To: Connector design
Subject: Female solar connector with twist lock, 6 mm² cable

Panel installers who use the twist-lock family need a single-pole female cable connector for 6 mm² cable. They fit it on roofs, in gloves, with only hand crimping pliers. We plan 300,000 a year, at a factory cost under €0.90.

**Electrical.** 1,000 V DC, 38 A at 85 °C, and at most 0.5 mΩ for a mated pair. In use, live metal needs 14 mm of creepage and 8 mm of clearance to the outside. Parted, a fingertip must stay 7 mm of air from it. We'll test to EN 62852.

**Environment.** Outdoors for decades, -40 to +85 °C, IP67 when mated.

**Handling.** It goes in with 60 N at most, locks by a clockwise quarter turn without tools, and then holds a 75 N pull. Cable twist mustn't open it. It is never parted under load. In use it may be 16 mm across and 75 mm long. Everything for one connection must arrive as one item, with nothing loose to lose on a roof.

**Cable.** Class 5 conductor to IEC 60228, jacket 6.9 mm.

**Existing male half.** Depths are from its sleeve's front face.
- Sleeve: 9.7 mm bore for the first 7 mm, then 8.3 mm, 26.5 mm deep in all.
- Pin: 4 mm, with a 3 mm long insulating cap whose tip lies 1.2 mm deep.
- Two opposite round lugs on the pin: 1.2 mm in diameter, 6 mm over their ends, centres 13.4 mm deep.

**Means.** We have moulding, presses, a toolroom and assembly lines. Regular suppliers do machining, die casting, extrusion, wire forming, rubber goods, plating and printed prototypes. Standard bar, strip, tube and cord are easy to buy.

---

## What the male half already decides

The lugs sit 13.4 mm inside the sleeve, so the lock has to work deep inside our nose. The nose must slide in an 8.3 mm bore and still surround lugs that measure 6 mm over their ends. That leaves about 1 mm a side for all insulation.

The nose is 26 mm long, which leaves 49 mm of the permitted length for collar, cable joint and strain relief. At 38 A, 0.5 mΩ turns 38² × 0.0005 = 0.72 W into heat. The mechanical cases are a 75 N pull when locked, a 60 N push going in, and twist from a stiff cable.

## Hooks in metal or in plastic

The lugs need two slots, two quarter-turn tracks and two seats. Moulding them into the nose would save machining. Each lug takes 37.5 N, about 0.75 mm from the root of its hook. A plastic hook 1.6 mm high could be at most 1.7 mm thick, and would see 37.5 × 0.75 / (1.7 × 1.6² / 6) = 39 MPa. That is about where warm, moist polyamide yields, and the tracks would be undercuts in the mould.

So I cut the lock into the wall of the brass socket. There the hook is only 0.7 mm thick and sees about 94 MPa by the same sum. Local peaks may reach an estimated 340 MPa, still to be tested, so the brass has to be half hard. The pull then runs from pin to cable through one metal piece. The hooks also give a second current path.

The slots are 1.5 mm wide, with lead-ins that catch the lugs within about 40° either way. The seats are 0.6 mm deep, so twist alone can't free the lugs. The user has to push first, then turn back.

## What keeps the lugs seated

Something must push the pin back into the seats. A steel coil would fit, but a length of silicone cord costs less. The cord is 3 mm across and 9.8 mm long, and is pressed into a 2.8 mm hole in the socket's floor.

About 7.5 mm of it stands free. It is squeezed 2.5 mm while the lugs turn and 1.9 mm once they are seated. With a shear modulus of 3 MPa, G × A × (1/λ² − λ) gives 3 × 7.07 × 1.58 = 33.5 N and 3 × 7.07 × 1.05 = 22 N. The drag of contact and seal is about 16 N, so a new cord wins. Its push adds to the pull on the hooks, which makes (75 + 22) / 2 = 48.5 N a lug, or about 122 MPa in bending. At full squeeze it bulges to about 3.7 mm, inside a 4.1 mm bore.

## Getting 38 A onto the pin

A socket slit into spring fingers is cheap, but its slits would run through the mouth and cut the hooks loose. I keep the socket solid and put a separate spring band in a recess behind the lock.

Nine slats, each 1 mm wide and 0.15 mm thick, are bowed over 5.6 mm and close to 3.78 mm. Each carries about 4.2 A. With tin included, the pin flattens them by 0.13 mm. With free ends the stress is 6 × 128,000 × 0.15 × 0.13 / 5.6² = 480 MPa, and with held ends it is twice that. The real figure lies between, at an estimated 660 MPa. Hard brass would take a set there. Beryllium copper in spring temper yields at 1,030 MPa.

The carrier is C260 brass, which crimps without splitting. On the way to the slats, its smallest sections are 9.5 mm² at the crimp barrel and 9.4 mm² round the recess. Both parts are tinned over nickel; silver would work against the cost aim.

## Insulation and water at the nose

The housing is flame-retardant PA6. Its nose is 8.0 mm across with 8.2 mm guide rings, and its thinnest wall is about 0.8 mm. The socket ends 9.5 mm inside the tip. A fingertip enters about 1.5 mm, which leaves 8 mm of air.

The seal works in the sleeve's 9.7 mm mouth. Its rib is 10.1 mm across over a 7.8 mm groove floor, so it is squeezed 0.2 mm in 1.15 mm, or 17%. A loose O-ring would seal too, but the packing described below would strip it off. I mould the seal into its groove instead.

Solid brass separates the socket from the crimp bore. The housing also grips the barrel with 0.08 mm of interference, to keep water out of the strands.

## The cable end: gland nut or soft hood

A gland needs 1.5 mm of rubber, 1.5 mm of clamping fingers and about 2 mm of threaded nut round the cable. That makes 6.9 + 2 × 5 = 16.9 mm, which is over the limit, and it adds loose parts.

A single TPE hood does the same work. It is 37 mm long and stretches 0.8 mm over the housing's spigot and 0.5 mm over a barb and neck. Three lips of 6.2 mm close on the 6.9 mm jacket. A stainless ring, crimped from 13 to 12 mm, squeezes the tail's wall from 2.5 to 2.05 mm, or 18%.

## One item in the bag

The plug is packed backwards, with its nose inside the hood. The seal's step lies in the hood's barb groove, and the hood's mouth rests on a second 8.6 mm neck. Nothing extra is needed to hold the two together. They are 60 mm long as packed.

## How the pieces are made

- **Carrier:** turned from both ends, then milled from outside for the lock. A 1.5 mm cross hole at the socket's floor drains the plating baths.
- **Band:** made in a progressive die, which 300,000 a year pays for. It has one thickness and an open seam.
- **Housing:** moulded on two pins that meet at the bore's narrowest point. An unsplit cup forms the spigot, so no flash crosses the hood's seal.
- **Seal:** a second shot onto the housing.
- **Hood:** moulded on two core pins. Its undercuts are rounded and soft enough to strip off.
- **Ring and buffer:** cut from bought tube and cord.

## Order of assembly

1. Press the buffer into the carrier.
2. Coil the band tighter in a funnel and push it in until it opens in its recess.
3. Mould the seal onto the housing.
4. Stand the carrier on a mandrel keyed in its lock. Press the housing over it until the bead snaps, with the collar's ribs in line with the slots.
5. Push the ring over the hood's soft bead into its seat.
6. Park the plug in the hood.

On site, the installer pulls the plug out, threads the hood onto the cable, crimps the barrel, pushes the hood over the barb and crimps the ring.

## Check against the brief

- **Across, 16 mm:** met, 14.1 over the hood's rings, and at most about 14.6 where the spigot stretches the hood.
- **Length, 75 mm:** met, 37 + 4 + 26 = 67.
- **Push, 60 N:** to be tested. Slats 8, seal 8 and buffer 33.5 make about 49.5 N.
- **Quarter-turn lock:** met in geometry, with the seats at 90°. The feel and the hold against twist are to be tested.
- **Pull, 75 N:** to be tested. The hooks have margin in plain bending, but with the cord's push added, their local peaks may reach 340 × 97 / 75 = 440 MPa, past the 360 or so where half-hard C260 yields. If a pull test leaves the hooks bent, they must be made higher. A pull on the hood alone goes through the barb. At 10.4 mm across, I estimate that it would hold only 60 to 75 N before the cable helps, so it is 11.2 mm, in a 10.7 mm groove. To slip off, the hood's 8.1 mm neck must then stretch 3.1 mm instead of 2.3, which in proportion gives about 80 to 100 N. Before the design is released, a pull test must show more than 75 N there. The bigger barb also makes the hood harder to push on in gloves, even up its 30° cone; a gloved trial must show if it needs a longer one.
- **Hand pliers, 6 mm² cable:** to be tested. One pair must close both the 5 mm barrel and the 13 mm ring.
- **0.5 mΩ:** to be tested. I expect about 0.45 with the hooks conducting, but 0.53 through the slats alone. If the hooks stop conducting, that is a miss, so the carrier needs a better-conducting alloy.
- **38 A at 85 °C:** to be tested.
- **1,000 V DC:** to be tested to EN 62852.
- **Creepage 14 mm, clearance 8 mm in use:** met. The nose gives over 25 mm, even from the live pin at its tip. The tightest way, under the hood to the collar, is 2 + 3.6 + 2.2 + 1.4 + 1.3 + 3.3 + 2.1 = 15.9 mm, or about 15 with rounded edges, and is a stretched, sealed joint.
- **Fingertip, 7 mm:** met, 8 mm.
- **IP67, -40 to +85 °C and outdoor life:** to be tested.
- **Arrives as one item:** met in layout. The estimated 40 N to pull the two apart is to be tested.
- **€0.90:** not costed; this must be done before release. The one-piece hood, the cord, the tin finish and the lock cut into the carrier serve it.

Three weak spots remain. Parted, the creepage to the nose's tip is only 9.5 mm, short of the full 14; a deeper socket would no longer meet the lugs. The brief asks for 14 only in use; what EN 62852 asks of a parted half has yet to be checked. Plugged in but not turned, the connector holds by at most about 16 N of friction, and the cord pushes against that. It could part under load and draw an arc, so an instruction on the bag, not yet drawn, must tell the installer to twist each joint back without pushing, then tug it, before switching on; only seated lugs hold against both. The hazard stays open until the buyer says whether that is enough, or the housing needs a mark that shows the lock. The lock also depends on the cord keeping its force, with 6 N in hand over the drag. Ageing at 85 °C must cost it less than 6 / 22 = 27%; if a test shows more, it needs a rubber that relaxes less.

design.py (build123d, millimetres) builds the pieces and their assembly, and ends with product, the parts list, where each made piece names the folder of its shop programs. Its other words: bodies: what moves as one, the first standing still; joins: how the copies of a body hold; joints: a tree, each at 0 in the pose drawn; after: joints that move first; holds_by: the pair that keeps a setting, or hand, or load; flexible: thin and springy; stops: copies that meet at the end of a range; order: each copy with the way it comes from, and how far; show: about six seconds of the product at work; stands: false if it is held, hung or bolted down; comes_out: pulls right out; yearly: how many are made in a year; spec: the ratings, loads, sizes and flows of such a product; turn: leaves its place by turning; tools: tool points with their payload.

FILE: design.py
"""Female twist-lock PV connector for 6 mm2 cable, as packed: the plug's nose is parked in the grip hood."""
from math import sqrt

from build123d import *


# Plug housing. On all pieces of the plug, z runs from the mouth of the crimp barrel to the nose.
COLLAR_D, COLLAR_BACK, COLLAR_FRONT, COLLAR_EDGE, COLLAR_BACK_D = 13, 19, 23, 0.3, 12.9
COLLAR_MID = (COLLAR_BACK + COLLAR_FRONT) / 2
COLLAR_RIBS, COLLAR_RIB_PITCH, COLLAR_RIB_ARC, COLLAR_RIB_W, COLLAR_RIB_H = 3, 1.4, 70, 0.6, 0.15
SPIGOT_D, SPIGOT_Z, SPIGOT_CONE, SPIGOT_EDGE, SPIGOT_DRAFT = 9, 8.2, 0.3, 0.3, 0.1
BARB_D, BARB_FOOT, BARB_CREST, BARB_LAND = 11.2, 12.1, 14, 1.4
NECK_D, NECK_Z = 8.6, 15.7  # the barb's steep back holds the hood
# Nose of the twist-lock family, 67 over all in use. Its male's sleeve has a mouth of 9.7 x 7 and a bore of 8.3 x 26.5.
NOSE_D, NOSE_L, NOSE_LEAD = 8.2, 26, 0.25
NOSE_TIP = COLLAR_FRONT + NOSE_L
NOSE_RINGS, NOSE_RING_Z, NOSE_RING_PITCH, NOSE_RING_W, NOSE_RING_H = 4, 37.5, 4, 1.2, 0.1  # guide rings
ENTRY_D, ENTRY_ROOT_D, FUNNEL = 6.4, 6.1, 0.1  # drafted bore for the carrier and the pin's lugs
SETBACK = 9.5  # leaves 8 of air between the socket and a fingertip
PRESS = 0.08  # the bore is so much smaller than barrel and knurl

# Mating seal. As packed, its step lies in the hood's barb groove, and the hood's mouth on a second neck
SEAL_Z, GROOVE_D, GROOVE_W = 27.6, 7.8, 1.5  # it is moulded into this groove, so that the hood can't strip it off
SEAL_D, SEAL_RIB_W, SEAL_TIP_W, SEAL_EDGE = 10.1, 0.6, 0.2, 0.1
STEP_D, STEP_L, STEP_RAMP, STEP_R = 9.2, 2.5, 0.5, 0.2

# Contact carrier
BARREL_D, BARREL_L, EDGE = 5, 11, 0.15
CRIMP_D, CRIMP_DEPTH, CRIMP_LEAD = 3.6, 9.5, 0.4  # 6 mm2 class 5 strands, IEC 60228
DRILL_POINT = 0.18  # of a 140 degree drill, in diameters
SHANK_D, SHANK_Z, CARRIER_L = 6, 16, NOSE_TIP - SETBACK
ANCHOR_D, ANCHOR_W, ANCHOR_PLAY = 4.7, 1, 0.1  # a bead of the housing snaps into this groove and takes the pull
KNURL_D, KNURL_Z = 5.5, 13  # takes the twist, and is drawn plain
PIN_D, SOCKET_D, SOCKET_Z, MOUTH_D = 4, 4.1, 19.5, 4.6  # 4 mm pin with an insulating cap 3 long
# Twist lock. The male's pin has two round lugs, 1.2 thick and 6 over their ends, 12.2 behind its cap's tip and 13.4 inside
# its sleeve. They run down the slots, turn 90 degrees clockwise to the tracks' ends, and the buffer springs them into the seats.
# It opens only when pushed and turned back.
SLOT_W, SLOT_LEAD, HOOK_W, DETENT = 1.5, 1.2, 1.6, 0.6
TRACK_Z, TRACK_CHORD, TRACK_ANGLE = CARRIER_L - HOOK_W - DETENT - SLOT_W, 1.85, -45

# Lock buffer of 80 Shore A cord, which its tight hole lengthens by 0.2. The pin's cap squeezes it 2.5 (33 N) while it turns,
# and 1.9 (22 N) when locked, so that it beats the drag of slats and seal.
BUFFER_D, BUFFER_L, BUFFER_Z, BUFFER_HOLE_D = 3, 9.8, 17, 2.8
DRAIN_D, DRAIN_Z = 1.5, 17.6  # lets the plating baths run through the socket

# Lamella band of mill-hardened strip; z runs from the slats' crests toward the socket's mouth
BAND_T, RAIL_Z, RAIL_W, FOOT_Z, FOLD_R = 0.15, 3.1, 1.6, -3.7, 0.55
SLATS, SLAT_W, SLAT_SPAN, SLAT_R, SLAT_GRIP = 9, 1, 5.6, 1.5, 0.125
BAND_L = RAIL_Z + RAIL_W - FOOT_Z
RECESS_D, RECESS_L, RECESS_LIP = 4.9, BAND_L + 0.2, 0.6  # its seat in the carrier
RECESS_Z = TRACK_Z - RECESS_LIP - RECESS_L / 2
CREST_Z = RECESS_Z - BAND_L / 2 - FOOT_Z
FACETS = SLATS + 1  # one is left open, so that the band closes to pass the socket's mouth
BAND_FLAT = sqrt(RECESS_D**2 - SLAT_W**2) / 2 - BAND_T  # the slats' feet bear on the recess; the rail's corners press into it
BOW = BAND_FLAT - PIN_D / 2 + SLAT_GRIP

# Grip hood; z runs from its mouth to the cable's end.
HOOD_MOUTH_D, HOOD_BACK_D, HOOD_L, HOOD_EDGE, HOOD_TAPER = 13.7, 13.5, 37, 0.3, 2.5
TAIL_D, TAIL_EDGE = 11.7, 0.5
HOOD_D = (HOOD_MOUTH_D + HOOD_BACK_D) / 2
HOOPS, HOOP_Z, HOOP_PITCH, HOOP_W, HOOP_H = 3, 11.7, 2, 1.1, 0.25
GRIPS, GRIP_Z, GRIP_PITCH, GRIP_ARC, GRIP_W, GRIP_H = 5, 18.8, 1.5, 80, 0.8, 0.2
BEAD_W, BEAD_H = 1.2, 0.3  # keeps the ring on until it is crimped
HOOD_SPIGOT_D, HOOD_GROOVE_D, HOOD_NECK_D, HOOD_LEAD = 8.2, 10.7, 8.1, 0.8  # stretched over spigot, barb and neck
BORE_D, BORE_END_D, BORE_END, BORE_CONE = 8, 7.7, 26.5, 1  # grips the parked nose
TAIL_BORE_D, LIPS, LIP_Z, LIP_PITCH, LIP_W, LIP_H = 7, 3, 32, 2.8, 1.6, 0.4  # seal on a 6.9 solar cable

# Crimp ring
RING_D, RING_WALL, RING_W, RING_Z = 13, 0.5, 4.8, 28.8
SEAT_D = RING_D - 2 * RING_WALL

AXIS_H = HOOD_D / 2 + HOOP_H
PLUG_ROLL, HOOD_ROLL = 145, 90
PULL_OUT = 32


def row(middle, pitch, count):
    return [middle + pitch * (i - (count - 1) / 2) for i in range(count)]


def beads(d, places, width, height):
    """Sections of round ribs on the diameter d, sunk as deep as they stand high; a negative height points into a bore."""
    with BuildSketch() as section:
        for z in places:
            low, high = (d / 2 - height, z - width / 2), (d / 2 - height, z + width / 2)
            with BuildLine():
                ThreePointArc(low, (d / 2 + height, z), high)
                Line(high, low)
            make_face()
    return section.sketch


def corners(sketch, *points):
    return [sketch.vertices().sort_by_distance((*p, 0))[0] for p in points]


def spigot_outline(spigot=SPIGOT_D, barb=BARB_D, neck=NECK_D):
    """The barbed spigot, or the hood's bore for it, as (radius, z) from its end to the collar."""
    steps = [(spigot - SPIGOT_DRAFT, SPIGOT_Z + SPIGOT_CONE), (spigot, BARB_FOOT), (barb, BARB_CREST),
             (barb, BARB_CREST + BARB_LAND), (neck, NECK_Z), (neck, COLLAR_BACK)]
    return [(d / 2, z) for d, z in steps]


def stem_outline(less=0, play=0):
    """The carrier's groove and knurl, or the housing's bore for them, as (radius, z) from the barrel to the shank."""
    steps = [(BARREL_D - less, BARREL_L + play), (ANCHOR_D, BARREL_L + play), (ANCHOR_D, BARREL_L + ANCHOR_W),
             (KNURL_D - less, KNURL_Z), (KNURL_D - less, SHANK_Z)]
    return [(d / 2, z) for d, z in steps]


def make_contact_carrier():
    barrel, shank, crimp, hole, socket, mouth = (d / 2 for d in (BARREL_D, SHANK_D, CRIMP_D, BUFFER_HOLE_D, SOCKET_D, MOUTH_D))
    with BuildPart() as carrier:
        with BuildSketch(Plane.XZ):
            Polygon((0, 0), (barrel - EDGE, 0), (barrel, EDGE), *stem_outline(), (shank - EDGE, SHANK_Z), (shank, SHANK_Z + EDGE),
                    (shank, CARRIER_L - EDGE), (shank - EDGE, CARRIER_L), (0, CARRIER_L), align=None)
        revolve()
        with BuildSketch(Plane.XZ):  # crimp bore
            Polygon((0, 0), (crimp + CRIMP_LEAD, 0), (crimp, CRIMP_LEAD), (crimp, CRIMP_DEPTH),
                    (0, CRIMP_DEPTH + DRILL_POINT * CRIMP_D), align=None)
        revolve(mode=Mode.SUBTRACT)
        with BuildSketch(Plane.XZ):  # buffer's hole, guide bore, mouth and recess
            Polygon((0, BUFFER_Z), (hole, BUFFER_Z), (hole, SOCKET_Z - DRILL_POINT * (SOCKET_D - BUFFER_HOLE_D)), (socket, SOCKET_Z),
                    (socket, RECESS_Z), (mouth, RECESS_Z), (mouth, CARRIER_L - EDGE), (mouth + EDGE, CARRIER_L), (0, CARRIER_L), align=None)
            with Locations((0, RECESS_Z)):
                Rectangle(RECESS_D / 2, RECESS_L, align=(Align.MIN, Align.CENTER))
        revolve(mode=Mode.SUBTRACT)
        with BuildSketch(Plane.YZ):  # slots and their lead-ins
            Polygon((0, TRACK_Z), (SLOT_W / 2, TRACK_Z), (SLOT_W / 2, CARRIER_L - SLOT_LEAD), (SLOT_W / 2 + SLOT_LEAD, CARRIER_L),
                    (0, CARRIER_L), align=None)
            mirror(about=Plane.YZ)
        extrude(amount=SHANK_D, both=True, mode=Mode.SUBTRACT)
        with BuildSketch(Plane.XY.offset(TRACK_Z)):  # tracks
            with PolarLocations(TRACK_CHORD, 2, TRACK_ANGLE):
                Rectangle(shank, SHANK_D, align=(Align.MIN, Align.CENTER))
        extrude(amount=SLOT_W, mode=Mode.SUBTRACT)
        with BuildSketch(Plane.XZ):  # seats
            with Locations((0, TRACK_Z + (SLOT_W + DETENT) / 2)):
                SlotCenterToCenter(DETENT, SLOT_W, rotation=90)
        extrude(amount=SHANK_D, both=True, mode=Mode.SUBTRACT)
        with Locations(Plane.XZ * Pos(0, DRAIN_Z)):
            Hole(DRAIN_D / 2)
    return carrier.part


def make_lock_buffer():
    with BuildPart() as buffer:
        with BuildSketch():
            Circle(BUFFER_D / 2)
        extrude(amount=BUFFER_L)
    return buffer.part


def make_lamella_band():
    middle = BAND_FLAT + BAND_T / 2
    with BuildPart() as slat:
        with BuildSketch(Plane.XZ):
            with BuildLine():
                FilletPolyline((middle, FOOT_Z), (middle, -SLAT_SPAN / 2), (middle - BOW, 0), (middle, SLAT_SPAN / 2),
                               (middle, RAIL_Z), radius=SLAT_R + BAND_T / 2)
            trace(line_width=BAND_T)
        extrude(amount=SLAT_W / 2, both=True)
    with BuildPart() as band:
        with BuildSketch(Plane.XY.offset(RAIL_Z)):  # rail
            for wall, mode in ((BAND_T, Mode.ADD), (0, Mode.SUBTRACT)):
                with BuildSketch(mode=mode) as facets:
                    RegularPolygon(BAND_FLAT + wall, FACETS, major_radius=False, rotation=180 / FACETS)
                    fillet(facets.vertices(), FOLD_R + wall)
            end = [Vector(d / 2, SLAT_W / 2).rotate(Axis.Z, 180 - 360 / FACETS) for d in (PIN_D, NOSE_D)]
            Polygon(*end, *((p.X, -p.Y) for p in end[::-1]), align=None, mode=Mode.SUBTRACT)  # open seam
        extrude(amount=RAIL_W)
        with PolarLocations(0, SLATS, 360 / FACETS - 180, 360 * SLATS / FACETS):
            add(slat.part)
    return band.part


def make_plug_housing():
    collar, neck, step, nose, entry = COLLAR_D / 2, NECK_D / 2, STEP_D / 2, NOSE_D / 2 - NOSE_RING_H, ENTRY_D / 2
    back, front = row(SEAL_Z, STEP_L, 2)
    rim = [(COLLAR_BACK_D / 2, COLLAR_BACK), (collar, COLLAR_FRONT), (neck, COLLAR_FRONT)]
    ramps = [(neck, back - STEP_RAMP), (step, back), (step, front), (nose, front + STEP_RAMP)]
    with BuildPart() as housing:
        with BuildSketch(Plane.XZ) as section:
            Polygon(((BARREL_D - PRESS) / 2, SPIGOT_Z), *spigot_outline(), *rim, *ramps, (nose, NOSE_TIP - NOSE_LEAD),
                    (nose - NOSE_LEAD, NOSE_TIP), (entry + FUNNEL, NOSE_TIP), (entry, NOSE_TIP - FUNNEL),
                    (ENTRY_ROOT_D / 2, SHANK_Z), *stem_outline(PRESS, ANCHOR_PLAY)[::-1], align=None)
            fillet(corners(section, *rim), COLLAR_EDGE)
            fillet(corners(section, *ramps, (ENTRY_ROOT_D / 2, SHANK_Z)), STEP_R)
            fillet(corners(section, *spigot_outline()), SPIGOT_EDGE)
            add(beads(2 * nose, row(NOSE_RING_Z, NOSE_RING_PITCH, NOSE_RINGS), NOSE_RING_W, NOSE_RING_H))
            with Locations((GROOVE_D / 2, SEAL_Z)):  # groove for the seal
                RectangleRounded(step, GROOVE_W, STEP_R, align=(Align.MIN, Align.CENTER), mode=Mode.SUBTRACT)
        revolve()
        for side in (0, 180):  # grip ribs
            with BuildSketch(Plane.XZ.rotated((0, 0, side - COLLAR_RIB_ARC / 2))):
                add(beads(COLLAR_D, row(COLLAR_MID, COLLAR_RIB_PITCH, COLLAR_RIBS), COLLAR_RIB_W, COLLAR_RIB_H))
            revolve(revolution_arc=COLLAR_RIB_ARC)
    return housing.part


def make_mating_seal():
    floor, step, crest = GROOVE_D / 2, STEP_D / 2, SEAL_D / 2
    roots = [(step, SEAL_RIB_W / 2), (step, -SEAL_RIB_W / 2)]
    tip = [(crest, -SEAL_TIP_W / 2), (crest, SEAL_TIP_W / 2)]
    with BuildPart() as seal:
        with BuildSketch(Plane.XZ) as section:
            with Locations((floor, 0)):  # foot, which fills the groove
                Rectangle(step - floor, GROOVE_W, align=(Align.MIN, Align.CENTER))
            Polygon(*roots, *tip, align=None)  # rib
            fillet([*section.vertices().group_by(Axis.X)[0], *corners(section, *roots)], STEP_R)
            fillet(corners(section, *tip), SEAL_EDGE)
        revolve()
    return seal.part


def make_grip_hood():
    outer, seat, tail = HOOD_MOUTH_D / 2, SEAT_D / 2, TAIL_BORE_D / 2
    socket = [(r, COLLAR_BACK - z) for r, z in spigot_outline(HOOD_SPIGOT_D, HOOD_GROOVE_D, HOOD_NECK_D)]
    with BuildPart() as hood:
        with BuildSketch(Plane.XZ) as section:
            Polygon((outer, 0), (HOOD_BACK_D / 2, RING_Z - HOOD_TAPER), (RING_D / 2, RING_Z), (seat, RING_Z),
                    (seat, RING_Z + RING_W + BEAD_W / 2), (TAIL_D / 2, HOOD_L), (tail, HOOD_L), (tail, BORE_END + BORE_CONE),
                    (BORE_END_D / 2, BORE_END), (BORE_D / 2, COLLAR_BACK - SPIGOT_Z + SPIGOT_CONE), *socket, align=None)
            fillet(corners(section, (outer, 0), *socket[:-1]), HOOD_EDGE)
            fillet(corners(section, socket[-1]), HOOD_LEAD)
            fillet(corners(section, (TAIL_D / 2, HOOD_L), (tail, HOOD_L)), TAIL_EDGE)
            add(beads(HOOD_D, row(HOOP_Z, HOOP_PITCH, HOOPS), HOOP_W, HOOP_H))
            add(beads(SEAT_D, [RING_Z + RING_W + BEAD_W / 2], BEAD_W, BEAD_H))
            add(beads(TAIL_BORE_D, row(LIP_Z, LIP_PITCH, LIPS), LIP_W, -LIP_H))
        revolve()
        for side in (0, 180):  # grip ribs
            with BuildSketch(Plane.XZ.rotated((0, 0, side - GRIP_ARC / 2))):
                add(beads(HOOD_D, row(GRIP_Z, GRIP_PITCH, GRIPS), GRIP_W, GRIP_H))
            revolve(revolution_arc=GRIP_ARC)
    return hood.part


def make_crimp_ring():
    with BuildPart() as ring:
        with BuildSketch():
            Circle(RING_D / 2)
            Circle(SEAT_D / 2, mode=Mode.SUBTRACT)
        extrude(amount=RING_W)
    return ring.part


if __name__ == "__main__":
    lying = Location((0, 0, AXIS_H), (-90, 0, 0))
    plug = lying * Rot(Z=PLUG_ROLL)
    hood = lying * Location((0, 0, COLLAR_FRONT), (0, 0, HOOD_ROLL))
    assembly = Compound(children=[
        plug * make_contact_carrier(),  # Contact carrier-1
        plug * Location((0, 0, BUFFER_Z)) * make_lock_buffer(),  # Lock buffer-1
        plug * Location((0, 0, CREST_Z)) * make_lamella_band(),  # Lamella band-1
        plug * make_plug_housing(),  # Plug housing-1
        plug * Location((0, 0, SEAL_Z)) * make_mating_seal(),  # Mating seal-1
        hood * make_grip_hood(),  # Grip hood-1
        hood * Location((0, 0, RING_Z)) * make_crimp_ring(),  # Crimp ring-1
    ])

product = {
    "name": "Female twist-lock PV connector, 6 mm2",
    "yearly": 300000,
    "pieces": {
        "Contact carrier": {"folder": "contact_carrier", "material": "brass C260", "finish": "tin"},
        "Lock buffer": {"folder": "lock_buffer", "material": "silicone", "finish": "grey rubber"},
        # The band is C17200 in spring temper TM08, which yields at 1030 MPa; soft strip won't do
        "Lamella band": {"folder": "lamella_band", "material": "beryllium copper", "finish": "tin", "flexible": True},
        "Plug housing": {"folder": "plug_housing", "material": "PA6 V0", "finish": "black plastic"},
        # The seal is a TPV of 50 Shore A for 125 C that bonds to polyamide
        "Mating seal": {"folder": "mating_seal", "material": "TPE", "finish": "black rubber"},
        # The hood is a weatherproof TPV for 125 C, UL 94 HB
        "Grip hood": {"folder": "grip_hood", "material": "TPE", "finish": "black rubber"},
        "Crimp ring": {"folder": "crimp_ring", "material": "stainless steel 304", "finish": "stainless steel"},
    },
    "bodies": {"hood": ["Grip hood-1", "Crimp ring-1"],
               "plug": ["Contact carrier-1", "Lock buffer-1", "Lamella band-1", "Plug housing-1", "Mating seal-1"]},
    "joins": [["Contact carrier-1", "Plug housing-1", "press"],
              ["Lock buffer-1", "Contact carrier-1", "press"],
              ["Lamella band-1", "Contact carrier-1", "snap"],
              ["Mating seal-1", "Plug housing-1", "overmould"],
              ["Crimp ring-1", "Grip hood-1", "snap"]],
    # The plug is pulled out of the hood, turned end for end, and pushed back until the barb catches.
    "joints": [{"name": "plug", "type": "turn-slide", "on": "hood", "moves": "plug", "at": [0, COLLAR_MID, AXIS_H],
                "axis": [0, -1, 0], "about": [0, 0, 1], "range": {"slide": [0, PULL_OUT], "turn": [0, 180]},
                "after": {"plug.slide": PULL_OUT}, "comes_out": True, "holds_by": ["Grip hood-1", "Plug housing-1"]}],
    "stops": [{"joint": "plug.slide", "at": 0, "between": ["Plug housing-1", "Grip hood-1"]}],
    "order": [{"put": ["Grip hood-1"]},
              {"put": ["Crimp ring-1"], "from": [0, 1, 0], "travel": 10},
              {"group": "housing", "steps": [{"put": ["Plug housing-1"]}, {"put": ["Mating seal-1"], "from": [0, 1, 0], "travel": 24}]},
              # The band is coiled tighter in a funnel to go in. The carrier stands on a mandrel that is keyed in its lock
              # while the housing is pressed on, so that the slots lie in line with the collar's ribs.
              {"group": "plug", "steps": [{"put": ["Contact carrier-1"]},
                                          {"put": ["Lock buffer-1"], "from": [0, 1, 0], "travel": 24},
                                          {"put": ["Lamella band-1"], "from": [0, 1, 0], "travel": 16},
                                          {"put": ["@housing"], "from": [0, -1, 0], "travel": 50}]},
              {"put": ["@plug"], "from": [0, -1, 0], "travel": PULL_OUT}],
    "show": [{"move": {"plug.slide": PULL_OUT}, "seconds": 1.5},
             {"move": {"plug.turn": 180}, "seconds": 2.5},
             {"move": {"plug.slide": 0}, "seconds": 2}],
    "stands": False,  # held in the hands, then hung on its cable
    "spec": {"volts": 1000, "amps": 38, "hz": 0, "ka": 0.7, "watts_lost": 0.72, "ip": 67, "grams": 10,
             "size": [2 * AXIS_H, COLLAR_FRONT + HOOD_L, 2 * AXIS_H],
             # Its mate is the twist-lock family's male. As a PV female it departs from the latch-arm kind, with a longer
             # nose and a deeper socket: a latch-arm male bottoms 3 short of the collar, and is no mate.
             "mates": [["Plug housing-1", "PV female", [0, COLLAR_FRONT, AXIS_H], [0, 1, 0]],
                       ["Contact carrier-1", "twist-lock pin 4 with two lugs", [0, CARRIER_L, AXIS_H], [0, 1, 0]]],
             "loads": [{"on": "Contact carrier-1", "newtons": 75, "way": [0, 1, 0], "at": [0, CARRIER_L - HOOK_W, AXIS_H]}],  # pull on the lock
             "swap": {"pull": [0, -1, 0], "grip": "Plug housing-1", "release": "twist", "live": False, "tools": False}},
}
